We are a small firm that builds rehabilitation equipment to order, each set for one named patient and his clinic.
We need a powered leg exoskeleton with a pair of forearm crutches, so that people with paralysed legs can stand up, walk slowly and sit down.

1. Volume and cost: 10 sets a year, at a works cost of no more than 30,000 euros each.
2. Fit: wearers up to 80 kg, hip to knee 380 to 480 mm, knee to ankle 355 to 435 mm, hip breadth 290 to 380 mm. They keep their own shoes, with heels up to 80 mm wide. A fitter resets the frame with hand tools.
3. Motion: rise from a chair with the help of the crutches, take steps of 400 mm, one every 1.7 s, and sit with hips and knees bent 85 degrees.
4. Feet: one foot must bear 800 N. A limp foot must not drop its toes while it swings.
5. Safety: if power fails or the stop is pressed, the knees must hold a wearer who has both feet down and his weight over them. One failed contact must not defeat the stop.
6. Supply: 48 V, 200 W on average, 1.5 hours a charge. It must charge from our 54.6 V, 2 A chargers, which have 5.5 x 2.1 mm plugs.
7. Size: no more than 26 kg with crutches, and no wider than 800 mm without them.
8. Crutches: grips 770 to 920 mm above the floor. The controller must know the load on each, and the wearer gives his commands without letting go.
9. Use: indoors, with sweat and splashes. Whatever pads the waist and thighs must come off for washing.
10. Our shop mills, turns, saws, welds and bends. Suppliers nearby cast, mould, print, laser-cut, thermoform, anodise, sew and assemble circuit boards.

---

**What the chair, the step and a power cut ask**

1. **Joint torque.** Wearer and frame together weigh about 103 kg, so each foot bears 507 N in rising. With the longest shank (445 mm) leaned 20 degrees and the weight over the ankles, the knee needs 507 N x 445 x sin 20 = 77 N m. I estimate up to 79 N m for rising as a whole, and 64 N m for an instant in each step.

2. **Joint speed.** In a step of 1.7 s the knee has 0.45 s to bend 50 degrees. With a smooth start and stop that peaks at 50 / 0.45 x 1.57 = 174 deg/s. The hip's swing, 56 degrees in 0.57 s, asks less. I set 178.

**Four drives beside the joints, within 800 mm**

3. **Drives on the joint axes.** Motors in the backpack would lighten the legs. But 91 N m on a pulley of 50 mm radius is 1.8 kN in a cable that must bend round hip and knee, so each drive sits on its own axis.

4. **Strain wave gear and flat motor.** At the widest setting the hip plates' outer faces stand 229 mm from the middle. An in-line planetary gearmotor about 200 mm long would make the frame 2 x (229 + 200) = 858 mm wide. A size 25 strain wave set and a frameless 70 x 10 motor end 97 mm out.
 - Rated torque: 0.75 N m x 100 x 70 % = 52 N m, below the gear's 67.
 - Peak torque: 12.5 A instead of 7 would give 94 N m in proportion; I count on 91, for short times.
 - Motor speed: 178 deg/s x 100 = 2,970 rpm.
 - One 50 x 80 x 13 crossed roller bearing carries the link, sideways moments included.

 The cost aim decides that all four joints share this drive. The knee version differs only in its motor's rear end.

5. **Brakes on the knee motors.** With the weight at the heel's rear edge, 84 mm behind the ankle, a knee must hold 507 N x (152 + 84) mm = 120 N m, and in a deep squat an estimated 131. A brake of 1.5 N m on the motor shaft would hold 1.5 x 100 = 150, but slip with more than about 57 % of the weight on one deeply bent leg. The whole weight there asks 2 x 131 = 262 N m. A brake on the joint itself would need all of that. On the motor shaft a spring-applied 3 N m brake holds 3 x 100 = 300 N m and adds 11.5 mm. The gear's limit for rare loads is 284 N m. At 262 the four pins that hold its cup to the hub see 347 MPa of shear and the two from hub to thigh 334, so both kinds are hardened; the eight M4 screws to the shank see 81. The hips have none: relays short their motors, which damps them.

**Links that carry weight and fit many legs**

6. **Bar in a groove.** Each lower link is a ring with a grooved arm. A 34 mm bar lies in the groove under two M6 screws, in threads at 10 mm pitch. The thigh sets from 370 to 489 mm and the shank from 345 to 445. Telescoping tubes would need clamps against twist; the groove's walls do that here.

7. **Sections.** Single stance puts an estimated 90 N m sideways into the hip plate. It is 60 x 10 mm, and at its first row of 6.6 mm holes the stress is 90,000 / (46.8 x 10² / 6) = 115 MPa. The thigh bar takes about 74 N m: 34 x 12 mm gives 91 MPa, more at the lock screws. Both are 7075-T6; steel of the same size would weigh nearly three times as much. On the longest thigh the link's groove lies empty above the bar, and the same moment gives 74,000 / 448 = 165 MPa there, of about 500. Every step repeats these loads, so fatigue at the holes has to be worked out before release.

8. **Pelvis.** Two bent 50 x 10 mm arms bolt to a 50 x 20 mm tube behind the wearer, 298 to 418 mm apart inside. Dowels keep them square. With 11 mm of shell and liner on each side, 276 to 396 mm is left for the hips.

**A limp foot, without a third motor**

9. **Sprung ankle.** Driven ankles would add two drives at the far end of the legs, where weight costs most torque. Instead a heel spring of 250 N works against a front one of 58 N, each 30 mm from the pin: (250 - 58) x 0.03 = 5.8 N m lifts the toes. To hold a limp foot level takes 1.2. In a brisk swing I estimate that hip and knee drive the ankle forward at up to 22 m/s². Foot, shoe and plate, 2.8 kg with their centre 41 mm below the pin, then ask 2.8 x 22 x 0.041 = 2.5 N m more, 0.9 to turn with the shank, and 0.5 if the shoe is heavy: 5.1 in all. In stance the wearer leans on an M8 stop screw, set between 0 and 20 degrees.

10. **Foot plate.** It is 5 mm of 7075 with a 6 mm keel beneath, which carries load on the ball of the foot past the stirrup's screws. A heel cup 88 mm wide inside keeps the shoe from sliding back.

**Sitting without pinching**

11. **Hip limit.** With the thigh shells high, they would meet the waist shells in a deep bend. A removable block in the hip's stop slot ends the swing at 98 degrees. With the shells 40 mm lower it comes out, for 125. The driver stops 3 degrees earlier. The knee bends 110.

12. **Shells.** They are 3 mm polypropylene, bent hot over forms. Moulding needs a tool for each of four shapes, for 10 of each a year. Foam liners hang on hook and loop tape.

**Crutches, wiring and the stop**

13. **Wired crutches.** Radio would need a battery in each crutch and could drop a command. A 3 mm cord runs from the backpack to a plug that parts at 20 N. A 1 kN ring load cell sits above the tip, and four buttons under the thumb. Height sets in steps of 25 mm.

14. **Energy.** 48 V x 7 Ah = 336 Wh; at 200 W that is 1.7 h.

15. **Stop in two channels.** One contact shuts the motor bridges and brake outputs. The other opens the main relay. Either locks the knees.

16. **Cables.** One cable a leg goes to the thigh box, and a sleeved lead on to the shank box, with free loops at the joints, held at both ends by clips or ties. Each box has a sponge cord, plug seals and drains.

**Making ten sets a year**

- Drive housings, hubs, shafts and covers: turned, and most of them then drilled or milled. Bearing seats and pilots share a chucking where they must run true.
- Links, hip plates and foot plates: cut from plate and milled. The thigh pieces are cranked first, with a 100 mm bend radius.
- Pelvic arms and stirrups: cut and bent, with holes finished after bending.
- Beam, spine and crutch tubes: bought sections, drilled in jigs.
- Boxes, grips, arm cuffs and heel cups: nylon powder printing, so bosses and lugs need no tool.
- Liners, pads, seals and straps: cut flat.
- Bought: gear sets, motors, brakes, bearings, encoders, battery, load cells, buckles and screws. The ankle springs are coiled, and the circuit boards assembled, to our drawings.

**Assembly and service**

1. Put the output bearing and hub into the gear housing on picked shims, then screw on the lower link.
2. Fit stop pin, encoder reader, flexspline and circular spline; grease the gear.
3. Build the rotor with the wave generator and insert it. Add stator, preload washer, cover (with the brake at a knee) and encoder board.
4. Bolt the upper link to the hub. Fit box, board and lid, plug in the leads, and close the motor with its cap.
5. Add ankles, feet and shin rests to the shanks, join these to the thighs at the wearer's lengths, and add the thigh shells with their straps and liners.
6. Join the legs to the pelvic frame. Add backpack, switch box, and the waist shells with their strap and liners.
7. Plug in the crutches and close the pack.

A joint's board is reached under its lid, and the motor's encoder under a cap; neither needs the gear opened. The cap's four screws also hold the motor's cover, which must be kept in place while they are out.

**Check against the brief**

- Cost: not costed; quotes must be added up against the 30,000 euros before release. The shared drive, the bent shells and the printed boxes serve it.
- Fit: met, with hex keys, a spanner, a screwdriver and cutters for the cable ties. 370 to 489 mm, 345 to 445 mm, hips 276 to 396 mm, heels 88 mm. The lead from thigh box to shank box is cut to the thigh's length, so a longer setting needs a longer lead, plugged in at both ends.
- Rising: to be tested; 91 N m against an estimated 79.
- Steps: met for reach, since the shortest leg (715 mm) at 12 degrees back and 21 forward steps 405 mm. The 1.7 s step is to be tested with a wearer.
- Sitting: met, 95 degrees at the hip with the block in, and 110 at the knee. On a thigh set below 390 mm the shell comes nearer to the waist, and must be slid down by the difference.
- 800 N on a foot: to be tested. I estimate about 300 MPa in the stirrup, which would leave little margin in S355, and 7 mm of spring at the toe. It is of S700MC instead: 700 / 300 = 2.3 against yielding. Its bend is 12 mm inside, twice the thickness, as this harder steel needs.
- Toe lift: to be tested, with a heavy shoe and a brisk swing, which could drop the toes and trip him; 5.8 N m against an estimated 5.1.
- Knees hold: to be tested; the gear's 284 N m, which is less than the brake's 300, against 120, or an estimated 262 with the whole weight on one deeply bent leg. If the wearer falls back off his feet, they can still slip. With the gear's friction it may take 420 N m to make them, which is past the gear's 284, so after such a fall the gear must be examined before the next walk. Whether its teeth jump first, and drop him, is still to be settled with its maker; if so, it must be larger. The hips are damped, not held.
- Stop: to be tested; by the layout either contact alone stops the drives and locks the knees.
- Supply: 48 V and the charger's plug met. 1.5 h is met by a new battery, at 1.7. Aged to 80 % it gives 336 x 0.8 / 200 = 1.3 h, missed, so it must be larger or be replaced at 89 %; to be tested as it ages. Whether walking keeps within 200 W has to be measured.
- Mass: the budget is 20.4 kg, but the pieces add up to about 23.4. Met either way as drawn, against 26; the stronger spine, handle and eye, and any larger battery or gear, have 2.6 kg left. To be weighed.
- Width: met, about 720 mm over the motor leads at the widest setting.
- Crutches: met, grips 738 to 938 mm high with the crutch upright, with load cells and thumb buttons.
- Splashes: to be tested. Sweat: not shown; shank links, shank bars, ankle cheeks, foot plates, cuff clamps and hip stop blocks are bare 7075 and must be anodised, and the blackened ankle springs and stop screws coated. Washing: met for the waist and thigh liners, which pull off. The spine's pad reaches down to the waist but is glued, and must hang on tape too.
- Falls, still open: the hips have no sideways freedom, and the wearer keeps his own balance with the crutches. Because he can fall, the spine needs a handle for a helper at every walk and an eye for an overhead line while he learns. This need is missed. If wearer and frame hang from the spine's top at 45 degrees to it, they bend its foot with 1,010 N x 0.71 x 0.4 m = 287 N m. That is 163 MPa, and about 188 at the lowest screw holes, of the 240 that 6061-T6 bears, and a drop into a slack line can more than double it. How hard a catch pulls has to be worked out, and from it a stronger spine, with its beam and screws.

**To be done next**

The model that follows has neither handle nor eye yet, and both hold up its release.

1. Work out the pull of a catch, and size spine, beam and screws for it. Work out fatigue at the links' holes, settle with the gear's maker whether its teeth jump, and add up the quotes.
2. Draw the stronger spine with its handle and eye, and its pad on tape. Specify the missing anodising and coatings, and choose a larger battery or its time of replacement.
3. Test knees, feet, handle and eye under load.

design.py (build123d, millimetres) builds the pieces and their assembly, and ends with product, the parts list, where each made piece names the folder of its shop programs. Part 1 of 5:

FILE: design.py
"""Lower limb rehabilitation exoskeleton: four strain wave drives, sprung ankles, backpack and two instrumented crutches."""
import functools
import math
from collections import defaultdict, namedtuple

from build123d import *


LEFT, RIGHT = 1, -1  # the wearer's sides, as signs of x
SIDES = {LEFT: "left", RIGHT: "right"}
UP, DOWN = 1, -1  # the way a drill goes along a piece's z
ON_BASE = (Align.CENTER, Align.CENTER, Align.MIN)
HANGING = (Align.CENTER, Align.CENTER, Align.MAX)
PITCH = {2: 0.4, 3: 0.5, 4: 0.7, 5: 0.8, 6: 1.0, 8: 1.25}  # ISO 261
CLEAR = {2: 2.4, 3: 3.4, 4: 4.5, 5: 5.5, 6: 6.6}  # ISO 273
SINK = 2.24  # ISO 10642 head over its thread
DOWEL_PRESS, PRINT_PLAY = 0.02, 0.4  # an undersize reamer for m6 pins; a sintered bore on a tube
DOWEL_SLIP = 0.05  # an oversize reamer, in pieces that go over a pilot and its dowels at once

# kind: drill, ream, tap, or sink (clearance hole and countersink for a screw of d)
Holes = namedtuple("Holes", "at z way d depth kind blind", defaults=("drill", False))


def sin(degrees):
    return math.sin(math.radians(degrees))


def cos(degrees):
    return math.cos(math.radians(degrees))


def polar(radius, degrees):
    return radius * cos(degrees), radius * sin(degrees)


def bolt_circle(diameter, count, first=0.0):
    return [polar(diameter / 2, first + 360 * k / count) for k in range(count)]


def grid(xs, ys):
    return [(x, y) for x in xs for y in ys]


# ---- Axes. Each drive has its own frame: z outward from the outer face of the upper link, y up.
HIP_Z, KNEE_Z, ANKLE_Z = 860, 470, 85
HIP_X, KNEE_X = 199, 171
THIGH, SHANK = HIP_Z - KNEE_Z, KNEE_Z - ANKLE_Z
HIP_RANGE, KNEE_RANGE, ANKLE_RANGE = (-15, 125), (0, 110), (-30, 20)
RATIO = 100

# ---- Drive, the same at hips and knees but for the knees' brake, which makes the motor longer
DRIVE_D, MOTOR_D = 104, 90
LINK_GAP, LINK_T, BAR_T = 1, 12, 8
LINK_TOP = LINK_GAP + LINK_T
ROLLER_BORE, ROLLER_D, ROLLER_W, ROLLER_PITCH, ROLLER_VEE = 50, 80, 13, 64.3, 3.5  # crossed roller bearing
SPLINE_D, SPLINE_W, SPLINE_PCD, GEAR_PD = 85, 10, 75, 63.5  # strain wave set size 25
CUP_DEPTH, CUP_BOSS_D, CUP_BOSS_T, CUP_BORE, CUP_PCD = 21.8, 40, 5.3, 20, 30  # its flexspline
WAVE_BORE, WAVE_HUB_D, WAVE_H = 11, 25, 15.2  # its wave generator
STATOR_D, STATOR_BORE, STACK, WINDING = 70, 51, 10, 5  # frameless motor 70 x 10
ROTOR_D, ROTOR_BORE, ROTOR_H = 49.8, 40, 14
BALL_BORE, BALL_D, BALL_W = 12, 24, 6  # bearing 6901
SEAL_D, SEAL_W = 22, 4
END_WASHER_D, END_WASHER_T, WASHER_T = 15, 1.5, 1.6
KEY_W, KEY_L, KEY_DEEP = 4, 10, 2.5  # DIN 6885
HUB_D, HUB_PILOT, RETAINER_T, CLAMP_RING_T = 58, 20, 3, 3
ROLLER_Z, ROLLER_NIP, ROLLER_SHIM = 9, 0.04, 0.2  # each ring's shim is picked to the measured ring and pocket, so that it is clamped by this nip
ROLLER_SEAT = ROLLER_Z - ROLLER_SHIM + ROLLER_NIP
O_RING, O_GROOVE_D, O_GROOVE_DEEP = 1.5, 89, 1.15  # a face seal, squeezed 23 %
PRELOAD_GAP, PRELOAD_FREE, PRELOAD_T = 0.7, 1.2, 0.5  # wave washer behind the rear 6901: 87 to 97 N against the gear's thrust of 73 N
PRELOAD_SHIM = 0.3  # picked to the measured pocket and bearing, so that the washer's gap holds within 0.025
ROLLER_TOP = ROLLER_Z + ROLLER_W
CUP_Z = ROLLER_TOP + RETAINER_T
SPLINE_Z = CUP_Z + CUP_DEPTH
WAVE_TOP = SPLINE_Z + WAVE_H
KEY_Z = SPLINE_Z + WAVE_H / 2
HOUSING_TOP = SPLINE_Z + SPLINE_W / 2
FLANGE_TOP, CAN_FOOT, CAN_TOP, COVER_TOP, CAP_T = 64, 68, 89.5, 94.5, 1
CAN_GROOVE_Z, CAN_GROOVE_W, CAN_GROOVE_D = 76, 3, 86
SEAL_Z, FRONT_BALL_Z, REAR_BALL_Z, STACK_Z, ENCODER_Z = 63.5, 68, 81, 71.5, 90
ENCODER_D, ENCODER_T = 41, 1
ROTOR_Z = STACK_Z + (STACK - ROTOR_H) / 2
SHAFT_END, SHAFT_TOP = SPLINE_Z + 0.2, REAR_BALL_Z + BALL_W  # it ends short, so that the washer clamps the wave generator
LEAD_NOTCH_W, LEAD_NOTCH_Z, PLUG_SLOT_W, PLUG_SLOT_Z = 10, 81.5, 12, 90.5
GUARD_L, GUARD_WALL = 22, 1.5
STOP_PIN_D, STOP_PIN_L, STOP_PIN_R, STOP_PIN_TURN, STOP_PIN_REACH = 6, 16, 44, 55, 5  # ISO 8734
STOP_SLOT_W, STOP_SLOT_DEEP = 6.4, 5.5  # its floor keeps the pin in and clothes out
# With the cuffs high, a block in the hip plate's slot ends the swing before the shells meet. The pin beds in a hollow of it, at 105 MPa under 91 N m
HIP_LIMIT, BLOCK_D, BLOCK_R, BLOCK_BEYOND, BLOCK_HEAD_D, BLOCK_HEAD_T = 98, 12, 42, 9, 15, 1.5
LIMIT_D, LIMIT_L, LIMIT_DEEP, LIMIT_TURNS = 4, 20, 6, 29  # a screw from the rim keeps the block in, and bears none of the blow
HIP_PLATE_T = 10
BRAKE_D, BRAKE_BORE, BRAKE_H, BRAKE_Z, BRAKE_FLATS = 72, 46, 14, 87.2, 39  # in the knees' motors, on two flats of the rotor hub
BRAKE_DISC_D, BRAKE_DISC_T, BRAKE_DISC_Z, COLLAR_D, FLATS_Z = 60, 1.5, 88.5, 43, 86
BRAKE_TOP, BRAKE_RISE, KNEE_CAN_TOP = BRAKE_Z + BRAKE_H, 11.5, 103  # the brake moves the rear bearing, the encoder and the cap outward
READER_W, READER_T, READER_FROM, READER_TO, READER_LEAD = 16, 5.5, 32.4, 63, 59
READER_FLOOR = 7

# Turned outlines: (diameter, z) or (diameter, z, chamfer)
GEAR_HOUSING = [(ROLLER_D, LINK_TOP, 0.5), (DRIVE_D, LINK_TOP, 0.5), (DRIVE_D, HOUSING_TOP, 0.5), (O_GROOVE_D, HOUSING_TOP),
                (O_GROOVE_D, HOUSING_TOP - O_GROOVE_DEEP), (SPLINE_D, HOUSING_TOP - O_GROOVE_DEEP, 0.3), (SPLINE_D, SPLINE_Z),
                (66, SPLINE_Z, 0.5), (66, 35), (72, 35), (72, ROLLER_TOP), (ROLLER_D, ROLLER_TOP)]
OUTPUT_HUB = [(0, -5), (HUB_PILOT - 0.03, -5, 0.5), (HUB_PILOT - 0.03, 0), (HUB_D - 0.06, 0, 0.5), (HUB_D - 0.06, READER_FLOOR), (61, READER_FLOOR),
              (61, ROLLER_SEAT), (ROLLER_BORE, ROLLER_SEAT), (ROLLER_BORE, ROLLER_TOP, 0.5), (CUP_BORE - 0.03, ROLLER_TOP),
              (CUP_BORE - 0.03, 32.5, 0.5), (0, 32.5)]
RETAINER = [(CUP_BORE, 0, 0.5), (HUB_D, 0, 0.3), (HUB_D, 2), (CUP_BOSS_D, RETAINER_T), (CUP_BORE, RETAINER_T, 0.3)]
CLAMP_RING = [(CUP_BORE, 0, 0.3), (CUP_BOSS_D, 0, 0.5), (CUP_BOSS_D, CLAMP_RING_T, 0.3), (CUP_BORE, CLAMP_RING_T, 0.3)]
MOTOR_FLANGE = [(SPLINE_D, HOUSING_TOP, 0.3), (DRIVE_D, HOUSING_TOP, 0.5), (DRIVE_D, FLANGE_TOP, 0.5), (79.96, FLANGE_TOP), (79.96, 65.5, 0.3), (30, 65.5),
                (30, FRONT_BALL_Z + BALL_W, 0.5), (BALL_D, FRONT_BALL_Z + BALL_W, 0.3), (BALL_D, FRONT_BALL_Z), (SEAL_D, FRONT_BALL_Z, 0.3), (SEAL_D, SEAL_Z),
                (16, SEAL_Z), (16, 62.5), (72, 62.5), (76, 61.5), (SPLINE_D, 61.5)]
MOTOR_HOUSING = [(80, FLANGE_TOP, 0.5), (DRIVE_D, FLANGE_TOP, 0.5), (DRIVE_D, CAN_FOOT, 0.5), (MOTOR_D, CAN_FOOT), (MOTOR_D, CAN_TOP, 0.3),
                 (STATOR_D + 0.05, CAN_TOP, 0.5), (STATOR_D + 0.05, STACK_Z), (68, STACK_Z), (68, 66), (80, 66)]
MOTOR_COVER = [(BALL_D, REAR_BALL_Z, 0.3), (30, REAR_BALL_Z, 0.5), (30, 87.5), (STATOR_D, 87.5, 0.3), (STATOR_D, CAN_TOP), (MOTOR_D, CAN_TOP, 0.3),
               (MOTOR_D, COVER_TOP, 1), (66, COVER_TOP, 0.3), (66, ENCODER_Z), (20, ENCODER_Z),
               (20, SHAFT_TOP + PRELOAD_GAP + PRELOAD_SHIM), (BALL_D, SHAFT_TOP + PRELOAD_GAP + PRELOAD_SHIM)]
ROTOR_SHAFT = [(0, SHAFT_END), (WAVE_BORE - 0.02, SHAFT_END, 0.5), (WAVE_BORE - 0.02, WAVE_TOP), (BALL_BORE, WAVE_TOP), (BALL_BORE, FRONT_BALL_Z + BALL_W),
               (15.5, FRONT_BALL_Z + BALL_W), (15.5, 75), (14.06, 75), (14.06, REAR_BALL_Z, 0.3), (BALL_BORE, REAR_BALL_Z), (BALL_BORE, SHAFT_TOP, 0.5), (0, SHAFT_TOP)]
ROTOR_HUB = [(34, ROTOR_Z, 0.3), (ROTOR_BORE - 0.05, ROTOR_Z, 0.5), (ROTOR_BORE - 0.05, ROTOR_Z + ROTOR_H), (COLLAR_D, ROTOR_Z + ROTOR_H), (COLLAR_D, 85, 0.3), (34, 85, 0.3),
             (34, 80), (14, 80, 0.3), (14, 75, 0.4), (34, 75)]


def raised(outline, above):
    """An outline whose outer end has moved out to make room for the brake."""
    return [(d, z + BRAKE_RISE * (z >= above), *edge) for d, z, *edge in outline]


KNEE_ROTOR_SHAFT, KNEE_ROTOR_HUB = raised(ROTOR_SHAFT, REAR_BALL_Z), raised(ROTOR_HUB, 85)
KNEE_MOTOR_HOUSING = [*MOTOR_HOUSING[:4], (MOTOR_D, KNEE_CAN_TOP, 0.3), (BRAKE_D + 1.05, KNEE_CAN_TOP, 0.5), (BRAKE_D + 1.05, BRAKE_Z - 0.7),
                      (STATOR_D + 0.05, BRAKE_Z - 0.7, 0.5), *MOTOR_HOUSING[6:]]
KNEE_MOTOR_COVER = [*raised(MOTOR_COVER[:3], 0), (BRAKE_BORE - 1, 99, 0.3), (BRAKE_BORE - 1, BRAKE_TOP), (BRAKE_D + 1, BRAKE_TOP, 0.3), (BRAKE_D + 1, KNEE_CAN_TOP),
                    (MOTOR_D, KNEE_CAN_TOP, 0.3), *raised([MOTOR_COVER[6], (ENCODER_D + 1, COVER_TOP, 0.3), (ENCODER_D + 1, ENCODER_Z), *MOTOR_COVER[9:]], 0)]
STOP_BLOCK = [(0, -HIP_PLATE_T - BLOCK_HEAD_T), (BLOCK_HEAD_D, -HIP_PLATE_T - BLOCK_HEAD_T, 0.5), (BLOCK_HEAD_D, -HIP_PLATE_T), (BLOCK_D - 0.04, -HIP_PLATE_T),
              (BLOCK_D - 0.04, 0, 0.3), (0, 0)]
BLOCK_HOLLOWS, BLOCK_HOLLOW_D = [(x - BLOCK_R, y) for x, y in (polar(STOP_PIN_R, way * BLOCK_BEYOND) for way in (1, -1))], STOP_PIN_D + 0.1  # one for each leg

OUTPUT_PLACES = bolt_circle(40, 8, 22.5)
OUTPUT_DOWELS = OUTPUT_PLACES[::4]
OUTPUT_SCREWS = [p for p in OUTPUT_PLACES if p not in OUTPUT_DOWELS]
RING_PLACES = bolt_circle(92, 24, 22.5)
RING_SCREWS = RING_PLACES[::3]
LIGHTENING = [p for p in RING_PLACES if p not in RING_SCREWS]
CUP_SCREWS, SPLINE_SCREWS = bolt_circle(CUP_PCD, 8), bolt_circle(SPLINE_PCD, 12)
CUP_DOWELS = bolt_circle(CUP_PCD, 4, 22.5)  # hardened; they alone bear the peak torque, at 120 MPa of shear, and the whole weight on one locked knee, at 347
MOTOR_SCREWS, COVER_SCREWS = bolt_circle(97, 6), bolt_circle(79, 4, 45)
FLANGE_LIGHTENING = [p for k, p in enumerate(bolt_circle(95, 36)) if k % 6]  # under the motor's foot
CAN_LIGHTENING = [polar(81.5 / 2, turn) for turn in range(0, 360, 15) if turn % 90 != 45 and turn != 270]  # round the brake, above the stator
BRAKE_SCREWS, BRAKE_THREAD = bolt_circle(66, 3, 90), 7
ENCODER_SCREWS, READER_SCREWS = bolt_circle(34, 2), [(0, -44), (0, -52)]
STOP_PINS = {way: polar(STOP_PIN_R, 270 + way * STOP_PIN_TURN) for way in (1, -1)}
HOUSING_HOLES = [Holes(RING_SCREWS, LINK_TOP, UP, 4, 9.5, "tap", True), Holes(LIGHTENING, LINK_TOP, UP, 8, 32, "drill", True),
                 Holes(SPLINE_SCREWS, SPLINE_Z, DOWN, 4, 7.5, "tap", True), Holes(MOTOR_SCREWS, HOUSING_TOP, DOWN, 3, 10, "tap", True)]
HUB_HOLES = [Holes(OUTPUT_SCREWS, 0, UP, 5, 11.5, "tap", True), Holes(OUTPUT_DOWELS, 0, UP, 5 - DOWEL_PRESS, 6.5, "ream", True),
             Holes([(0, 0)], -5, UP, 14, 28, "drill", True), Holes(CUP_SCREWS, ROLLER_TOP, DOWN, 4, 10, "tap", True),
             Holes(CUP_DOWELS, ROLLER_TOP, DOWN, 4 - DOWEL_PRESS, 6.5, "ream", True)]
RETAINER_HOLES = [Holes(CUP_SCREWS, RETAINER_T, DOWN, CLEAR[4], RETAINER_T), Holes(CUP_DOWELS, RETAINER_T, DOWN, 4 + DOWEL_SLIP, RETAINER_T, "ream")]
CLAMP_RING_HOLES = [Holes(CUP_SCREWS, CLAMP_RING_T, DOWN, CLEAR[4], CLAMP_RING_T)]
FLANGE_HOLES = [Holes(MOTOR_SCREWS, FLANGE_TOP, DOWN, CLEAR[3], FLANGE_TOP - HOUSING_TOP), Holes(FLANGE_LIGHTENING, FLANGE_TOP, DOWN, 6, 9, "drill", True)]
CAN_HOLES = [Holes(MOTOR_SCREWS, CAN_FOOT, DOWN, CLEAR[3], CAN_FOOT - FLANGE_TOP), Holes(COVER_SCREWS, CAN_TOP, DOWN, 3, 7, "tap", True)]
COVER_HOLES = [Holes(COVER_SCREWS, COVER_TOP, DOWN, CLEAR[3], COVER_TOP - CAN_TOP), Holes(ENCODER_SCREWS, ENCODER_Z, DOWN, 2, 2.5, "tap")]
KNEE_CAN_HOLES = [CAN_HOLES[0]._replace(z=FLANGE_TOP, way=UP), Holes(COVER_SCREWS, KNEE_CAN_TOP, DOWN, 3, 9, "tap", True),
                  Holes(CAN_LIGHTENING, KNEE_CAN_TOP, DOWN, 5.5, 21, "drill", True)]
KNEE_COVER_HOLES = [Holes(COVER_SCREWS, COVER_TOP + BRAKE_RISE, DOWN, CLEAR[3], COVER_TOP + BRAKE_RISE - KNEE_CAN_TOP), COVER_HOLES[1]._replace(z=ENCODER_Z + BRAKE_RISE),
                    Holes(BRAKE_SCREWS, COVER_TOP + BRAKE_RISE, DOWN, 3, COVER_TOP + BRAKE_RISE - BRAKE_TOP, "sink")]
SHAFT_HOLES = [Holes([(0, 0)], SHAFT_END, UP, 3, 8, "tap", True)]
MAGNET_D, MAGNET_H, MAGNET_SEAT_D, MAGNET_SUNK = 6, 2.5, 6.1, 2

# ---- Links: a ring with a grooved arm, in which a flat bar is bolted at the wearer's length
LINK_W, BAR_W, BAR_HEAD_D, LINK_BORE, GROOVE_DEEP, GROOVE_PLAY, CUTTER_R = 46, 34, 102, 68, 4, 0.3, 6.5
GROOVE_Z = LINK_GAP + GROOVE_DEEP
CRANK, CRANK_AT, LINK_BEND_R = 7.5, 75, 100
THIGH_BAR_T, HEAD_STEP, HEAD_STEP_R = 12, 44, 3  # the thigh bar's arm bears the hip's sideways moment; below the step its head is milled thinner
POCKET_R, POCKET_W, POCKET_FLOOR = 39.5, 18, 1.5  # two arcs lighten each head, behind the link's ring
KNEE_POCKET, HIP_POCKET = (-12, 36), (4, 36)  # their ends, in degrees above the axis
SLOPE = Location((0, -CRANK_AT, GROOVE_Z), (CRANK, 0, 0))  # the floor of the thigh's groove, seen from the hip
KNEE_SLOPE = Pos(0, THIGH, HIP_X - KNEE_X) * SLOPE  # the same, seen from the knee
SHANK_FLOOR = Pos(0, 0, GROOVE_Z)
WEB = LINK_T - GROOVE_DEEP
THIGH_GROOVE, THIGH_END, THIGH_BAR_TIP, THIGH_BOX_AT = 18, 222, 42, 148  # down the slope
SHANK_GROOVE, SHANK_END, SHANK_BAR_TIP, SHANK_BOX_AT = 108, 272, 151, 168  # below the knee; the shank is set from 345 to 445
THIGH_LOCKS, SHANK_LOCKS, LENGTH_STEP = [(0, -52), (0, -102)], [(0, -160), (0, -200)], 10
BOX_SCREWS = [(11, 28), (-11, -28)]
CUFF_AT, CUFF_TRAVEL, CUFF_SCREWS = 68, 40, [(0, -144), (0, -224)]
SHIN_Z = 382
SHIN_SCREWS = grid((-12, 12), (SHIN_Z - KNEE_Z,))
RING_HOLES = [Holes(RING_SCREWS, LINK_GAP, UP, 4, LINK_T, "sink"), Holes(list(STOP_PINS.values()), LINK_GAP, UP, STOP_PIN_D - DOWEL_PRESS, LINK_T, "ream"),
              Holes(READER_SCREWS, READER_FLOOR, UP, 3, LINK_TOP - READER_FLOOR, "tap"), Holes([(0, -READER_LEAD)], READER_FLOOR, UP, 7, LINK_TOP - READER_FLOOR)]
THIGH_ARM_HOLES = [Holes([(0, -s) for s in range(32, 203, LENGTH_STEP)], 0, UP, 6, WEB, "tap"),
                   Holes([(x, y - THIGH_BOX_AT) for x, y in BOX_SCREWS], 0, UP, 4, WEB, "tap")]
FOOT_CLIP_X, FOOT_CLIP_AT = 10, SHANK_END - 7
SHANK_ARM_HOLES = [Holes([(0, -s) for s in range(120, 261, LENGTH_STEP)], 0, UP, 6, WEB, "tap"),
                   Holes([(x, y - SHANK_BOX_AT) for x, y in BOX_SCREWS] + grid((-FOOT_CLIP_X, FOOT_CLIP_X), (-FOOT_CLIP_AT,)), 0, UP, 4, WEB, "tap"),
                   Holes(SHIN_SCREWS, -GROOVE_DEEP, UP, 6, LINK_T, "tap")]
HEAD_HOLES = [Holes(OUTPUT_SCREWS, -BAR_T, UP, 5, BAR_T, "sink"), Holes(OUTPUT_DOWELS, -BAR_T, UP, 5 + DOWEL_SLIP, BAR_T, "ream"),
              Holes([(0, 0)], -BAR_T, UP, HUB_PILOT, BAR_T, "ream")]
THIGH_BAR_HOLES = [Holes(THIGH_LOCKS, -THIGH_BAR_T, UP, 6, THIGH_BAR_T, "sink"), Holes(CUFF_SCREWS, -THIGH_BAR_T, UP, 5, THIGH_BAR_T, "tap")]

# ---- Ankle and foot. The ankle's frame has z outward from the middle of the shank bar.
ANKLE_X = KNEE_X + GROOVE_Z - BAR_T / 2
ANKLE_PIN_D, CHEEK_T, CHEEK_W, STIRRUP_T = 12, 4, 28, 6
BUSH_D, BUSH_FLANGE_D, BUSH_FLANGE_T = 14, 20, 0.9
CHEEK_SCREWS, NECK_W, NECK_END = [(0, 26), (0, 43)], 30, 17  # for 800 N on the ball of the foot against the stop
SPRING_ARM, SPRING_D, SPRING_FITTED = 30, 18, 54
# Wire, free length, coils. The heel spring's 250 N against the other's 58 N lift the toes with 5.8 N m; a limp foot in a heavy shoe asks 5.1 in a brisk swing
ANKLE_SPRINGS = {"Ankle spring": (2.0, 70, 11), "Heel spring": (2.8, 68, 10)}
SPRING_SEAT_W, YOKE_T, YOKE_H, YOKE_R = 78, 15, 14, 3  # the shank bar's cross piece
YOKE_TOP = SPRING_FITTED + YOKE_H
# A stop screw stands in each spring. The fitter sets the front one between 0 and 20 degrees; the wearer leans on it as on his calf
STOP_SCREW_D, STOP_SCREW_L, STOP_SCREW_ARM, ANKLE_SET, LOCK_TURNS = 8, 70, 28.5, 8, 3
TANG = [(25.5, 5.6), (32, 4.7), (34.5, 3.25)]  # in each spring's foot; its two faces meet the screws squarely, at 8 and at 30 degrees
STIRRUP_BEND_R, STIRRUP_WAIST, STIRRUP_FOOT_W, STIRRUP_EYE_R = 12, 48, 66, 14  # the waist bears 36 N m sideways at 125 MPa
ANKLE_PIN = [(0, -11.9), (ANKLE_PIN_D - 0.04, -11.9, 0.5), (ANKLE_PIN_D - 0.04, 8), (17, 8), (17, 10.5, 0.5), (0, 10.5)]
CLIP_GROOVE_D, CLIP_GROOVE_W, CLIP_GROOVE_Z, E_CLIP_D, E_CLIP_T = 9, 1.15, -9.55, 18.5, 1.1  # DIN 6799 size 9
FOOT_X, TREAD_T, PLATE_T, FILM_T, INSOLE_T = 112, 8, 5, 0.3, 3
PLATE_TOP = TREAD_T + PLATE_T
SOLE = [(-40, 84, 36), (-44, -20, 200), (-58, -120, 150), (-44, -192, 40), (36, -192, 44), (59, -110, 150), (43, -25, 150), (42, 84, 36)]  # left foot: x, y, corner radius
STIRRUP_REACH, STIRRUP_SCREWS = 47, grid((20, 34), (-25, 25))
# A keel under the foot plate, beside the stirrup's tip, carries the load on the ball of the foot past the screws; a relief ahead of them eases the outer one
KEEL = [(9, 50, 5), (-3, 50, 5), (-24, 10, 40), (-24, -35, 60), (-3, -114, 5), (9, -114, 5)]  # left foot: x, y, corner radius
KEEL_H, KEEL_R, RELIEF_AT, RELIEF_W, RELIEF_L, RELIEF_DEEP, RELIEF_R = 6, 3, (25, -56), 18, 40, 2.5, 2
TREAD_SLOTS, TREAD_SLOT_W = {-172: 56, -152: 76, -132: 84, 68: 40}, 12  # y: length
ARCH_Y, ARCH_W, ARCH_L = -31, 60, 174  # the tread's window round the keel
HEEL_W, HEEL_FRONT, HEEL_BACK, HEEL_R, HEEL_H, HEEL_LOW, HEEL_WALL, HEEL_FLANGE = 88, 28, 84, 38, 45, 20, 3, 17  # inside the heel cup
HEEL_SCREWS = [(35, 40), (22, 70)]
FLAP_T, FLAP_HALF, FLAP_FRONT, FLAP_BACK, FLAP_H, FLAP_RISE, FLAP_R = 2, 60, -122, -44, 64, 22, 36
FILM_TERMINAL, FILM_EAR_W = (62, 52), 20  # on an ear of the foot plate, outside the shoe and behind the stirrup
FLAP_RIVETS = [(40, -108), (40, -72)]

# ---- Pelvic frame, about the height of the waist strap
WAIST_Z, UPRIGHT_W, UPRIGHT_H = 973, 44, 275
HIP_NECK_W, UPRIGHT_T, UPRIGHT_FROM = 60, 5, 142  # no hole between drive and arm: 90 N m in single stance gives 90 MPa; above the arm it is thinned
ARM_H, ARM_T, ARM_BEND_R, ARM_FRONT, ARM_END, BEAM_Y = 50, 10, 45, -34, 57, 136
ARM_X = HIP_X - HIP_PLATE_T - ARM_T
ARM_ROW = 26
ARM_SCREWS = grid((-12, 12), (-ARM_ROW / 2, ARM_ROW / 2))
ARM_DOWELS, ARM_DOWEL_D = grid((-ARM_ROW / 2, ARM_ROW / 2), (0,)), 6  # the dowels bear the hip's torque
BEAM_ROWS = (-16, 16)  # next to the tube's top and bottom walls, which bear the screws' pull
BEAM_SCREWS, BEAM_SETTINGS = grid((75, 115), BEAM_ROWS), grid(range(55, 136, 2 * LENGTH_STEP), BEAM_ROWS)  # inside width 298 to 418
BEAM_DOWELS, BEAM_DOWEL_D, BEAM_DOWEL_SEATS = grid((65, 105), (0,)), 5, grid(range(35, 136, LENGTH_STEP), (0,))  # they keep the arms square at each width
BEAM_SEAT_D = 5.1  # a pair of dowels slides by hand into any pair of seats
BEAM_W, BEAM_T, BEAM_WALL, SPINE_WALL, SPINE_H = 294, 20, 3, 2, 422  # beam and spine are 50 x 20 tube: 17 MPa of twist and 95 of bending in rising
SPINE_SCREWS, FOOT_SCREWS, SPINE_BLOCK_W, SPINE_BLOCK_T = grid((-11, 11), (62, 275, 407)), grid(BEAM_ROWS, BEAM_ROWS), 45, 15
BEAM_SLEEVE_D = 10  # each M6 clamps the beam's front wall through a sleeve, at 155 MPa under 7 kN
SPINE_R, RIVET_NUT_D, RIVET_NUT_HEAD, RIVET_NUT_L, PLUG_PRESS = 2, 7, 1, 9.3, 0.08  # the backpack is screwed to the spine's rear wall; its front is smooth
WAIST_SCREWS = [(-24, 0), (24, 0)]
BUS_CLIP, TETHER_CLIP, TETHER_FALL = (58, 0), (0, WAIST_Z - HIP_Z + 2 * ARM_ROW), 45  # on the arm and on the hip plate
BLOCK_TURNS = {side: 270 + side * (STOP_PIN_TURN - HIP_LIMIT - BLOCK_BEYOND) for side in SIDES}
HIP_ARM_SCREWS, HIP_ARM_DOWELS = ([(x, WAIST_Z - HIP_Z + y) for x, y in places] for places in (ARM_SCREWS, ARM_DOWELS))
HIP_PLATE_HOLES = [*(holes._replace(z=-HIP_PLATE_T, depth=HIP_PLATE_T) for holes in HEAD_HOLES), Holes([TETHER_CLIP], -UPRIGHT_T, UP, 4, UPRIGHT_T, "tap"),
                   Holes(HIP_ARM_SCREWS, -HIP_PLATE_T, UP, CLEAR[6], HIP_PLATE_T), Holes(HIP_ARM_DOWELS, -HIP_PLATE_T, UP, ARM_DOWEL_D, HIP_PLATE_T, "ream"),
                   Holes([polar(BLOCK_R, turn) for turn in BLOCK_TURNS.values()], -HIP_PLATE_T, UP, BLOCK_D, HIP_PLATE_T, "ream")]
LIMIT_HOLE = [Holes([(0, 0)], 0, DOWN, LIMIT_D, LIMIT_L + 1.5, "tap", True)]
BLOCK_CROSS, BLOCK_HOLE = Location((BLOCK_D / 2, 0, -LIMIT_DEEP), (0, 90, 0)), [Holes([(0, 0)], 0, DOWN, LIMIT_D + 0.2, BLOCK_D)]

# ---- Shells, liners and straps
SHELL_T, LINER_T, WEBBING_T, BEND_K = 3, 8, 1.5, 0.5
WAIST_FRONT, WAIST_BACK, WAIST_FRONT_R, WAIST_BACK_R, WAIST_TONGUE_X, WAIST_RIVET_X = -122, 112, 90, 78, 46, 85
WAIST_END_TURN, WAIST_END_R = 42, 84
WAIST_LINER_RIM, CUFF_LINER_RIM = 13, 16
CUFF_R, CUFF_TAPER, CUFF_CORNER_R, CUFF_FLAT, CUFF_H, CUFF_BACK_H = 88, 6, 50, 2, 170, 112
CUFF_FACES = (0, 42, 78, 114, 150)  # degrees round the thigh from its outer side
CUFF_STRAPS = {"upper": (41, 41), "lower": (120, 91)}  # below the shell's rim, in front and behind
CUFF_CLAMP_L, CUFF_CLAMP_W, CUFF_CLAMP_T, CUFF_BRACKET_T, CUFF_STEM_W = 100, 20, 4, 3, 19
CUFF_VENT, CUFF_VENT_D, CUFF_RIVETS = 72, 6, (42, 102)  # below the rim
LINER_TAPE_W, LINER_TAPE_L, LINER_TAPE_PITCH = 16, 80, CUFF_RIVETS[1] - CUFF_RIVETS[0]  # the liners cover every rivet, and pull off to be washed
WAIST_RIVETS = grid((1, 2), (-LINER_TAPE_PITCH / 2, LINER_TAPE_PITCH / 2))  # face and height
SHELL_SLEEVE_D, SHELL_WASHER_D, SHELL_WASHER_T = 10, 20, 1.2  # screws clamp through metal sleeves, not through the shells
WAIST_STRAP_W, THIGH_STRAP_W, SIDE_STRAP_W, CHEST_STRAP_W, CHEST_STRAP_L, STRAP_R = 50, 38, 25, 20, 92, 40
RIVET_D, RIVET_HOLE, RIVET_FLAT_D, RIVET_FLAT_T = 4, 4.2, 14, 1
STRAP_END, WAIST_STRAP_RIVETS = 20, (-12, 12)  # webbing left beyond a rivet; heights
LADDER_L, LADDER_H, SIDE_TAIL, CHEST_TAIL = 34, 8, 100, 55
WAIST_HOOKS, CALF_HOOKS, FOOT_HOOKS = (90, WAIST_STRAP_W), (110, 100), (38, 60)  # hook tape, which closes on the loop face of the straps
TAB_T, TAB_REACH, TAB_EYE_Z, LOOP_WIRE, LOOP_SPAN, LOOP_TILT, EYE_GAP, PILE = 2, 21, 4, 3, 10, 6, 4.8, 1.5
SHIN_X, SHIN_FRONT, SHIN_W, SHIN_H, SHIN_T, SHIN_R, SHIN_FLAT, SHIN_WRAP, SHIN_PITCH = 113, -68, 98, 115, 4, 56, 32, 26, 18
SHIN_BRACKET_H, SHIN_BRACKET_T, SHIN_BRACKET_R, SHIN_SETTINGS = 42, 8, 12, range(-36, 25, 12)
BAND_T, BAND_H, PAD_T, CALF_BACK = 2, 110, 6, 58
CALF_R, CALF_FLAP_END = 44, -5  # the ends overlap by 120 round a calf of 400, and close from 340 to 470
SHOULDER_X, SHOULDER_W, SHOULDER_T, SHOULDER_TOP, CHEST_Y = 101, 62, 2, 1482, -136
LADDER_X, LADDER_Z, LADDER_TURN, CHEST_Z, CHEST_TILT, BUCKLE_GAP, SLIDER_X = 123, 1218, 16, 1274, 10, 14, 97

# ---- Joint boxes: z outward from the link
BOX_W, BOX_L, BOX_H, BOX_WALL, BOX_FLOOR, BOX_R = 72, 130, 48, 2, 3, 5
LID_SCREWS, LID_SCREW_Z, LID_LUG_L = (-52, 0, 52), 8, 8.5  # along both sides, next to the link
BOX_RIM_H, BOX_RIM_W, CORD_D, CORD_GLAND, CORD_GROOVE_W = 6, 3.5, 2.5, 1.7, 3.4  # a sponge cord round the base seals the lid, squeezed 32 %
DRIVER_W, DRIVER_L, DRIVER_Z, BOARD_T, BUS_PLUG_X, PLUG_AXIS = 65, 123, 13, 1.6, -1.6, 4.2
DRIVER_SCREWS, BOSS_D = grid((-28.5, 28.5), (-57, 41)), 7
Socket = namedtuple("Socket", "x end axis wide high")  # its place, and its plug's height over the board and section
DRIVER_SOCKETS = {"J1": Socket(BUS_PLUG_X, 1, PLUG_AXIS, 12.9, 6.9), "J2": Socket(BUS_PLUG_X, -1, PLUG_AXIS, 12.9, 6.9),  # Micro-Fit 3.0
                  "J3": Socket(-19.5, 1, 2.7, 11.7, 5.5),  # MR30
                  "J4": Socket(13.8, 1, 2.1, 8.8, 4.2), "J5": Socket(26, 1, 2.1, 7.5, 4.2), "J6": Socket(17, -1, 2.1, 6.3, 4.2),  # JST GH
                  "J7": Socket(20, 1, -4.4, 5.8, 4.5)}  # JST PH, under the board
HIP_PLUGS, KNEE_PLUGS, BUS_PLUGS = ("J1", "J2", "J3", "J4", "J5"), ("J1", "J3", "J4", "J5", "J6", "J7"), ("J1", "J2")  # a lid has no window at an idle socket
LATCH_W, LATCH_H, WINDOW_PLAY = 4.5, 3, 0.7
PLUG_SEAL_W, PLUG_SEAL_H, PLUG_SEAL_T, PLUG_SEAL_GRIP = 64, 23, 2, 0.3  # EPDM sponge behind each end's windows seals round the plugs; the board's edge backs it
DRAINS, DRAIN_D = grid((-26, 26), (38,)), 2.5  # in the lower end
TONGUE_L, TONGUE_W, TONGUE_T = 22, 8, 3  # the bus cable is tied to it
TAPPING_PILOT, SMALL_PILOT = 2.3, 1.7  # for 2.9 and 2.2 screws in nylon
BUS_D, TETHER_D, SOLE_LEAD_D, CLIP_T = 7, 3, 3, 1.2

# ---- Backpack: its frame has z backward from the rear of the beam, y up
PACK_W, PACK_H, PACK_Z, PACK_TOP_R, PACK_FOOT_R, PIPING_D = 290, 400, 1212, 95, 50, 4
PANEL_T, BACK_PLATE_T, BACK_PAD_T, ZIP_H, ZIP_GAP, PACK_DEEP, PACK_T, PACK_ROUND = 2, 1.5, 25, 34, 32, 115, 2, 45
FLOOR_Z = PANEL_T + BACK_PLATE_T
STANDOFF_H = 8
POWER_W, POWER_L, POWER_Y, POWER_SCREWS = 150, 100, -70, grid((-70, 0, 70), (-28, 45))
MAIN_W, MAIN_L, MAIN_AT, MAIN_SCREWS = 70, 50, (62, 26), grid((-30, 30), (-20, 20))
BATTERY_W, BATTERY_L, BATTERY_H, BATTERY_Y, BATTERY_STRAP_X, BATTERY_STRAP_W, BATTERY_STUD = 204, 70, 54, 120, 45, 25, 50
BATTERY_STRAP_T, BATTERY_PAD_T, BATTERY_SEAT = 2, 3, 2  # the foam on all sides of the battery is squeezed by a third
CASE_WALL, CASE_BAY_H, CASE_BAY_Y, CASE_DECK_H, CASE_DECK_W, CASE_FOOT = 2, 66, 56, 44, 216, -145  # a hard case over battery and boards
CASE_EARS, CASE_WELLS, CASE_HOLE = grid((-117, 117), (-125, 25)), grid((-72, 72), (170,)), 4.8  # ISO 273 coarse
BACK_WINDOWS = [(grid((-58, 58), (-123,)), 84, 28), (grid((-90, 90), (-50,)), 24, 92), ([MAIN_AT], 42, 60)]  # they lighten the back plate round the boards
SPACER_D = 10
# Soft pads on firm risers stand 25 proud of the spine, and keep a channel over the wearer's backbone; the tube has a pad of its own
BACK_PAD_X, BACK_PAD_W, BACK_PAD_L, BACK_PAD_Y, RISER_L, RISER_T, SPINE_PAD_L = 63, 70, 320, 32, 250, BEAM_T, 440
CHOCK_W, CHOCK_FOOT, CHOCK_H, CHOCK_STUDS = 36, 20, 22, grid((12,), (-10, 10))
SWITCH_BOX_W, SWITCH_BOX_H, SWITCH_BOX_DEEP, SWITCH_BOX_WALL, SWITCH_BOX_SCREWS = 74, 50, 54, 2, [(-30, -17), (30, -17)]
STOP_AT, ROCKER_AT, STOP_TABS = (-12, 3), (20, 6), grid((-4.4, 4.4), (-6.6, 6.6))
CHARGE_AT, CHARGE_D = (11, -15), 8
BATTERY_PLUG_X, LINK_PLUG_X, SIDE_PLUG_Y, CRUTCH_PLUG_X = -40, 51, 9, 7
PEG_D, PEG_INSET, BUS_PEGS = 3, 4.7, (-2.35, 2.35)  # Micro-Fit 3.0 header
PINS = {"bus": "+48V +12V CANH KNEE_48V GND RUN CANL GND", "knee bus": "KNEE_48V +12V CANH - GND RUN CANL -",
        "motor": "U V W", "encoder": "+3V3 GND CS SCK MISO MOSI", "reader": "+5V GND CS_OUT SCK MISO", "brake": "BRAKE_48V BRAKE_LOW",
        "sole": "+3V3 HEEL BALL TOE", "battery": "GND BAT", "switches": "KEY ON STOP_A RUN STOP_B ARMED CHARGER GND",
        "link": "+12V GND CANH CANL RUN ENABLE PERMIT ARMED VBAT LEFT_H LEFT_L RIGHT_H RIGHT_L",
        "tether": "+12V GND CANH CANL", "buttons": "+3V3 GND STAND SIT WALK HALT", "cell": "+3V3 GND SIG_P SIG_N"}  # the nets on each kind of plug

# ---- Crutch: z up the tube from the tip, the grip toward -y
CRUTCH_POSE = {LEFT: ((410, -379), (-9.5, -10.2, -12)), RIGHT: ((-463, -289), (-8.2, 9.8, -9))}  # tip on the floor; lean and turn
TUBE_D, TUBE_WALL, LEG_D, LEG_WALL = 22, 1.2, 19, 1.5
TUBE_FROM, TUBE_BEND_AT, TUBE_BEND, TUBE_BEND_R, FOREARM_L = 378, 925, 15, 90, 205
LEG_FROM, LEG_TO, SNAP_Z, HEIGHT_HOLES = 73, 508, 490, range(440, 641, 25)
TIP_D, TIP_H, TIP_ROUND, PLUNGER_D, SLEEVE_D, CELL_Z, SLEEVE_PIN_Z, CELL_LEAD_Z = 38, 44, 6, 16, 27, 61, 86, 66.5
SLEEVE_FROM, SLEEVE_TO = 46, 100
# The plunger runs in a polymer bush, and its stem, through the cell, in an acetal guide 60 higher: a leaning crutch loses under 7 % to friction
TIP_BUSH_D, TIP_BUSH_L, STEM_D, STEM_L, STEM_SUNK, CELL_TOP, GUIDE_TOP, GUIDE_LAND = 18, 10, 8, 70, 14, 71, 116, 10
LEAD_IN_Z, LEAD_OUT_Z, LEAD_HOLE, SNAP_HOLE, GRIP_LEAD = 150, 678, 6.5, 6.3, 26
GRIP_Z, GRIP_RISE, GRIP_L, GRIP_END_D, GRIP_BORE, GRIP_BOLT_Z, SOCKET_D, SOCKET_FLATS = 888, 8, 116, 38, 15, 858, 32, 29
BUTTON_BOARD_D, BUTTON_SUNK, BUTTON_SCREWS = 32, 2, [(-12, 0), (12, 0)]
ARM_CUFF_D, ARM_CUFF_H, ARM_CUFF_T, ARM_CUFF_GAP, CUFF_BOLT = 92, 36, 3, 22, 26
CRUTCH_BOARD_W, CRUTCH_BOARD_L, CRUTCH_BOARD_Z, CRUTCH_BOARD_X, SADDLE_SCREWS = 28, 100, 735, 21, [(0, -30), (0, 28)]
HOLDER_D, HOLDER_H, HOLDER_Z, BREAKAWAY_D, BREAKAWAY_L, BREAKAWAY_PLUG_L = 27, 24, 820, 10, 14, 24
BREAKAWAY = Location((CRUTCH_BOARD_X, 26, 832), (-50, 0, 0))  # the mouth of the tether's socket
CRUTCH_STEP = 450  # how far a crutch is set ahead
TIP_PLUNGER = [(0, 14), (PLUNGER_D - 0.08, 14, 1), (PLUNGER_D - 0.08, CELL_Z - 3), (LEG_D - 0.4, CELL_Z - 3), (LEG_D - 0.4, CELL_Z, 0.3), (0, CELL_Z)]
PLUNGER_HOLES = [Holes([(0, 0)], CELL_Z, DOWN, STEM_D - DOWEL_PRESS, STEM_SUNK + 0.5, "ream", True)]
STEM_GUIDE = [(0, CELL_TOP), (LEG_D - 0.1, CELL_TOP, 0.3), (LEG_D - 0.1, LEG_FROM), (LEG_D - 2 * LEG_WALL - 0.2, LEG_FROM), (LEG_D - 2 * LEG_WALL - 0.2, GUIDE_TOP, 1), (0, GUIDE_TOP)]
GUIDE_HOLES = [Holes([(0, 0)], GUIDE_TOP, DOWN, STEM_D + 0.1, 2 * GUIDE_LAND), Holes([(0, 0)], CELL_TOP, UP, STEM_D + 1, GUIDE_TOP - GUIDE_LAND - CELL_TOP, "drill", True)]
SENSOR_SLEEVE = [(TIP_BUSH_D, SLEEVE_FROM, 0.3), (SLEEVE_D, SLEEVE_FROM, 1), (SLEEVE_D, SLEEVE_TO, 1.5), (LEG_D + 0.1, SLEEVE_TO, 0.5), (LEG_D + 0.1, CELL_Z - 3.5),
                 (TIP_BUSH_D, CELL_Z - 3.5)]
SLEEVE_HOLES = [Holes([(0, 0)], SLEEVE_D / 2, DOWN, 4, SLEEVE_D, "tap")]
CRUTCH_COLLAR = [(LEG_D + 0.2, TUBE_FROM - 8, 0.3), (27, TUBE_FROM - 8, 2), (27, TUBE_FROM + 16, 1), (TUBE_D + 0.1, TUBE_FROM + 16, 0.5),
                 (TUBE_D + 0.1, TUBE_FROM), (LEG_D + 0.2, TUBE_FROM)]
GRIP_AXIS = Location((0, 0, GRIP_Z), (90 - GRIP_RISE, 0, 0))
TUBE_END = Pos(0, TUBE_BEND_R, TUBE_BEND_AT) * Rot(-TUBE_BEND, 0, 0) * Pos(0, -TUBE_BEND_R, FOREARM_L)


# ======== Features that many pieces share

def chamfered(outline):
    """The corners (radius, z) of a turned outline, with its chamfers."""
    corners = [Vector(row[0] / 2, row[1]) for row in outline]
    points = []
    for k, (row, corner) in enumerate(zip(outline, corners)):
        neighbours = corners[k - 1], corners[(k + 1) % len(corners)]
        points += [corner + (n - corner).normalized() * row[2] for n in neighbours] if len(row) > 2 else [corner]
    return [(p.X, p.Y) for p in points]


def half_section(outline):
    with BuildSketch(Plane.XZ) as section:
        with BuildLine():
            Polyline(chamfered(outline), close=True)
        make_face()
    return section.sketch


def rounded(corners):
    """A face from corners (x, y) or (x, y, radius)."""
    points, ends, edges = [Vector(c[0], c[1]) for c in corners], [], []
    for k, (c, p) in enumerate(zip(corners, points)):
        a, b = (points[k - 1] - p).normalized(), (points[(k + 1) % len(points)] - p).normalized()
        half = math.radians(a.get_angle(b)) / 2
        if len(c) < 3 or not c[2] or half > 1.569:
            ends.append((p, p))
            continue
        ends.append((p + a * c[2] / math.tan(half), p + b * c[2] / math.tan(half)))
        edges.append(Edge.make_three_point_arc(ends[-1][0], p + (a + b).normalized() * c[2] * (1 / math.sin(half) - 1), ends[-1][1]))
    edges += [Edge.make_line(ends[k - 1][1], ends[k][0]) for k in range(len(ends)) if (ends[k - 1][1] - ends[k][0]).length > 1e-6]
    face = Face(Wire(edges))
    return face if face.normal_at().Z > 0 else -face


def pilot(holes):
    """Diameter and full depth of the drill that goes first."""
    d = {"drill": holes.d, "ream": round(holes.d - 0.2, 1), "tap": holes.d - PITCH.get(holes.d, 0), "sink": CLEAR.get(holes.d)}[holes.kind]
    return round(d, 2), holes.depth + holes.blind * {"tap": 3 * PITCH.get(holes.d, 0), "ream": 1}.get(holes.kind, 0)


def drill(patterns, frame=Location()):
    """Cuts patterns of holes into the part that is being built."""
    for holes in patterns:
        d, depth = pilot(holes)
        if holes.kind == "sink":
            wall = [(SINK * holes.d, 0), (d, (SINK * holes.d - d) / 2), (d, depth)]
        else:
            wall = [(holes.d, 0), (holes.d, holes.depth)] + [(d, holes.depth), (d, depth)] * (depth > holes.depth)
        outline = [(0, 0), *wall, (0, depth + 0.18 * d * holes.blind)]
        cutter = Solid.revolve(half_section([(w, holes.z + holes.way * z) for w, z in outline]).face(), 360, Axis.Z)
        add([frame * Pos(x, y) * cutter for x, y in holes.at], mode=Mode.SUBTRACT)


def turned(outline, holes=()):
    with BuildPart() as part:
        revolve(half_section(outline), Axis.Z)
        drill(holes)
    return part.part


Bend = namedtuple("Bend", "start way angle radius length frame")


class Form:
    """The form over which a flat blank is bent: a chain of planes (point, normal) with an inner radius between each two.
    The blank's underside lies on them. Its x and y are those of the plane `base`, which is number `fixed` of the chain; the chain runs along `way`."""

    def __init__(self, planes, radii, thickness, base, fixed=0, way=(1, 0), k=BEND_K):
        self.thickness, self.base, self.fixed, self.k = thickness, base, fixed, k
        self.frames, self.bends = {fixed: base.location}, {}
        for step in (1, -1):
            onward = Vector(way) * step
            for j in range(fixed + step, len(planes) if step > 0 else -1, step):
                frame, radius = self.frames[j - step], radii[min(j, j - step)]
                point = self.flat(j - step, planes[j][0])
                normal = self.flat(j - step, Vector(planes[j][0]) + Vector(planes[j][1]).normalized()) - point
                across = Vector(normal.X, normal.Y).normalized()
                onward = across if across.dot(onward) > 0 else -across
                angle = math.atan2(-normal.dot(onward), normal.Z)
                setback = (radius + thickness * (angle > 0)) * math.tan(abs(angle) / 2)
                bend = Bend(point.dot(normal) / normal.dot(onward) - setback, onward, math.degrees(angle), radius, abs(angle) * (radius + k * thickness), frame)
                self.bends[j], self.frames[j] = bend, self.within(bend, 1)

    def flat(self, face, point):
        """Where a point of a face lies in the blank."""
        return (self.frames[face].inverse() * Pos(Vector(point))).position

    def axis(self, bend):
        height = bend.radius + self.thickness if bend.angle > 0 else -bend.radius
        return Axis(bend.way * bend.start + Vector(0, 0, height), bend.way.cross(Vector(0, 0, math.copysign(1, bend.angle))))

    def within(self, bend, share):
        """The blank's place at a share of the way through a bend."""
        axis = self.axis(bend)
        return bend.frame * Location(axis.position, axis.direction, abs(bend.angle) * share) * Pos(-axis.position - bend.way * bend.length * share)

    def section(self, blank, bend, share):
        middle, along = bend.way * (bend.start + bend.length * share), bend.way.cross(Vector(0, 0, 2000))
        ends = sorted((Vector(v) for v in blank.intersect(Edge.make_line(middle - along, middle + along)).vertices()), key=along.dot)
        up = Vector(0, 0, self.thickness)
        return [ends[0], ends[-1], ends[-1] + up, ends[0] + up]

    def fold(self, blank):
        """The blank as bent. Its holes lie between the bends."""
        middle, solids = blank.face(), []
        for step in (1, -1):
            rest, j = middle, self.fixed + step
            while j in self.bends:
                bend = self.bends[j]
                count = 10 + 2 * math.floor(bend.length / 15)
                shares = [n / count for n in range(count + 1)]
                cuts = [self.section(rest, bend, share) for share in shares]
                if all(abs((a - b).cross(bend.way).Z) < 1e-6 for cut in cuts for a, b in zip(cut, cuts[0])):
                    solids.append(bend.frame * Solid.revolve(Face(Wire.make_polygon(cuts[0])), abs(bend.angle), self.axis(bend)))
                else:
                    solids.append(Solid.make_loft([self.within(bend, share) * Wire.make_polygon(cut) for share, cut in zip(shares, cuts)]))
                before = rest.split(Plane(bend.way * bend.start, z_dir=bend.way), Keep.BOTTOM)
                rest = rest.split(Plane(bend.way * (bend.start + bend.length), z_dir=bend.way), Keep.TOP)
                if j - step == self.fixed:
                    middle = before
                else:
                    solids.append(bend.frame * Solid.extrude(before, (0, 0, self.thickness)))
                if j + step not in self.bends:
                    solids.append(self.frames[j] * Solid.extrude(rest, (0, 0, self.thickness)))
                j += step
        return (self.frames[self.fixed] * Solid.extrude(middle, (0, 0, self.thickness))).fuse(*solids, glue=True, tol=1e-4)

def upright_form(path, radii, thickness, fixed=0, origin=None, k=BEND_K):
    """A form that stands on a path in XY, with the material to the right of it. The blank's y is z."""
    points = [Vector(p) for p in path]
    ways = [(b - a).normalized() for a, b in zip(points, points[1:])]
    planes = [(p, way.cross(Vector(0, 0, 1))) for p, way in zip(points, ways)]
    return Form(planes, radii, thickness, Plane(Vector(origin or path[fixed]), ways[fixed], planes[fixed][1]), fixed, k=k)


def folded(form, blank):
    with BuildPart() as part:
        add(form.fold(blank))
    return part.part


def band(middle, width, radius=60):
    """A strap's blank along points of its middle line."""
    middle = [Vector(p.X, p.Y) for p in middle]
    sides = [(b - a).normalized().cross(Vector(0, 0, 1)) for a, b in zip(middle, middle[1:])]
    mitres = [(a + b) / (1 + a.dot(b)) * width / 2 for a, b in zip([sides[0], *sides], [*sides, sides[-1]])]
    radii = [2, *[radius] * (len(middle) - 2), 2]
    left, right = ([((p + m * s).X, (p + m * s).Y, r) for p, m, r in zip(middle, mitres, radii)] for s in (1, -1))
    return rounded(left + right[::-1])


def reeved(lock):
    """Planes and radii of webbing in a ladder lock, from its tail under the end bar, over the middle bar, and back beneath itself along the lock's x."""
    top = EYE_GAP + 2 * WEBBING_T
    faces = [((0, 0, 2 * WEBBING_T + 0.1), (0, 0, -1)), ((4, 0, top), (-4, 0, -5)), ((0, 0, top), (0, 0, -1)), ((-top / 2, 0, 0), (1, 0, 0)), ((0, 0, 0), (0, 0, 1))]
    return [(lock.from_local_coords(point), lock.from_local_coords(normal) - lock.origin) for point, normal in faces], [WEBBING_T] * 4


# ======== Drive

def make_gear_housing():
    with BuildPart() as housing:
        revolve(half_section(GEAR_HOUSING), Axis.Z)
        drill(HOUSING_HOLES)
    return housing.part


def make_output_hub():
    with BuildPart() as hub:
        revolve(half_section(OUTPUT_HUB), Axis.Z)
        drill(HUB_HOLES)
    return hub.part


def make_bearing_retainer():
    return turned(RETAINER, RETAINER_HOLES)


def make_cup_clamp_ring():
    return turned(CLAMP_RING, CLAMP_RING_HOLES)


def make_motor_flange():
    return turned(MOTOR_FLANGE, FLANGE_HOLES)


def motor_housing(outline, top, holes):
    with BuildPart() as can:
        revolve(half_section(outline), Axis.Z)
        with BuildSketch(Plane.XY.offset(CAN_GROOVE_Z)):
            Circle(MOTOR_D / 2)
            Circle(CAN_GROOVE_D / 2, mode=Mode.SUBTRACT)
        extrude(amount=CAN_GROOVE_W, mode=Mode.SUBTRACT)
        with Locations((0, -MOTOR_D / 2, LEAD_NOTCH_Z)):  # the leads leave downward
            Box(LEAD_NOTCH_W, 30, top - LEAD_NOTCH_Z, align=ON_BASE, mode=Mode.SUBTRACT)
        drill(holes)
    return can.part


def make_motor_housing():
    return motor_housing(MOTOR_HOUSING, CAN_TOP, CAN_HOLES)


def make_knee_motor_housing():
    return motor_housing(KNEE_MOTOR_HOUSING, KNEE_CAN_TOP, KNEE_CAN_HOLES)


def make_lead_guard():
    """A trough under the motor, which turns the phase leads outward."""
    with BuildPart() as guard:
        with BuildSketch(Plane.XY.offset(LEAD_NOTCH_Z - 1 - GUARD_WALL)):
            with Locations((0, -MOTOR_D / 2)):
                SlotOverall(2 * GUARD_L, LEAD_NOTCH_W + 2 * GUARD_WALL, rotation=90)
                RectangleRounded(26, 6, 2)
            Circle(MOTOR_D / 2, mode=Mode.SUBTRACT)
        extrude(amount=CAN_TOP - LEAD_NOTCH_Z + 1)
        with BuildSketch(Plane.XY.offset(LEAD_NOTCH_Z - 1)):
            with Locations((0, -MOTOR_D / 2)):
                SlotOverall(2 * (GUARD_L - GUARD_WALL), LEAD_NOTCH_W, rotation=90)
        extrude(amount=LEAD_NOTCH_W, mode=Mode.SUBTRACT)
    return guard.part


def motor_cover(outline, rise, holes):
    with BuildPart() as cover:
        revolve(half_section(outline), Axis.Z)
        with Locations((0, -MOTOR_D / 4, PLUG_SLOT_Z + rise)):  # for the encoder's plug and lead
            Box(PLUG_SLOT_W, MOTOR_D / 2 + 2, COVER_TOP - PLUG_SLOT_Z, align=ON_BASE, mode=Mode.SUBTRACT)
        drill(holes)
    return cover.part


def make_motor_cover():
    return motor_cover(MOTOR_COVER, 0, COVER_HOLES)


def make_knee_motor_cover():
    return motor_cover(KNEE_MOTOR_COVER, BRAKE_RISE, KNEE_COVER_HOLES)


def encoder_cap_blank():
    with BuildSketch() as blank:
        Circle(MOTOR_D / 2 - 1.5)
        with Locations(COVER_SCREWS):
            Circle(CLEAR[3] / 2, mode=Mode.SUBTRACT)
    return blank.sketch


def plate(blank, thickness):
    with BuildPart() as part:
        extrude(blank, thickness, dir=(0, 0, 1))
    return part.part


def make_encoder_cap():
    return plate(encoder_cap_blank(), CAP_T)


def rotor_shaft(outline, top):
    with BuildPart() as shaft:
        revolve(half_section(outline), Axis.Z)
        with BuildSketch(Plane.XZ.offset(KEY_DEEP - WAVE_BORE / 2)):  # keyway, DIN 6885
            with Locations((0, KEY_Z)):
                SlotOverall(KEY_L, KEY_W, rotation=90)
        extrude(amount=-KEY_W, mode=Mode.SUBTRACT)
        with Locations((0, 0, top)):
            Cylinder(MAGNET_SEAT_D / 2, MAGNET_SUNK, align=HANGING, mode=Mode.SUBTRACT)
        drill(SHAFT_HOLES)
    return shaft.part


def make_rotor_shaft():
    return rotor_shaft(ROTOR_SHAFT, SHAFT_TOP)


def make_knee_rotor_shaft():
    return rotor_shaft(KNEE_ROTOR_SHAFT, SHAFT_TOP + BRAKE_RISE)


def make_rotor_hub():
    return turned(ROTOR_HUB)


def brake_flats():
    """The floors of the two cuts that leave the flats for the brake's disc."""
    return [Pos(0, way * (BRAKE_FLATS / 2 + 5), FLATS_Z) * oblong(32, 10, 3.5) for way in (1, -1)]


def make_knee_rotor_hub():
    with BuildPart() as hub:
        revolve(half_section(KNEE_ROTOR_HUB), Axis.Z)
        extrude(brake_flats(), BRAKE_H, mode=Mode.SUBTRACT)
    return hub.part


# ======== Links

def paddle(head, width, length, blend, corner):
    """A round head with an arm along y."""
    with BuildSketch() as outline:
        Circle(head / 2)
        with Locations((0, length / 2)):
            Rectangle(width, abs(length))
        fillet([v for v in outline.vertices() if abs(abs(v.X) - width / 2) < 1e-6 and abs(v.Y) < head / 2], blend)
        fillet([v for v in outline.vertices() if abs(v.Y - length) < 1e-6], corner)
    return outline.sketch


def cranked_form(slope, level, offset, thickness, radius, way):
    face = Plane(slope).offset(offset)
    return Form([((0, 0, level), (0, 0, 1)), (face.origin, face.z_dir)], [radius], thickness, Plane.XY.offset(level), way=(0, way))


def reader_pocket():
    return rounded([(-READER_W / 2 - 1, -25), (-READER_W / 2 - 1, -READER_TO - 2, 3.5), (READER_W / 2 + 1, -READER_TO - 2, 3.5), (READER_W / 2 + 1, -25)])


def groove(start, end):
    half = (BAR_W + GROOVE_PLAY) / 2
    return rounded([(-half, -start, CUTTER_R), (-half, -end - 10), (half, -end - 10), (half, -start, CUTTER_R)])


def stop_ends(radius, travel):
    span = travel[1] - travel[0] - math.degrees((STOP_SLOT_W - STOP_PIN_D) / radius)
    return [polar(radius, 270 - span / 2), polar(radius, 270 + span / 2)]


def stop_slot(radius, travel):
    """The arc in which a stop pin runs through a joint's range."""
    first, last = stop_ends(radius, travel)
    with BuildSketch() as slot:
        SlotArc(Edge.make_three_point_arc(first, (0, -radius), last), STOP_SLOT_W)
    return slot.sketch


def pocket_ends(turns):
    """The ends of the pocket on either side of a head, counterclockwise."""
    return [[polar(way * POCKET_R, way * turn) for turn in turns[::way]] for way in (1, -1)]


def head_pocket(ends):
    with BuildSketch() as pocket:
        with BuildLine():
            middle = RadiusArc(*ends, -POCKET_R)
        SlotArc(middle, POCKET_W)
    return pocket.sketch
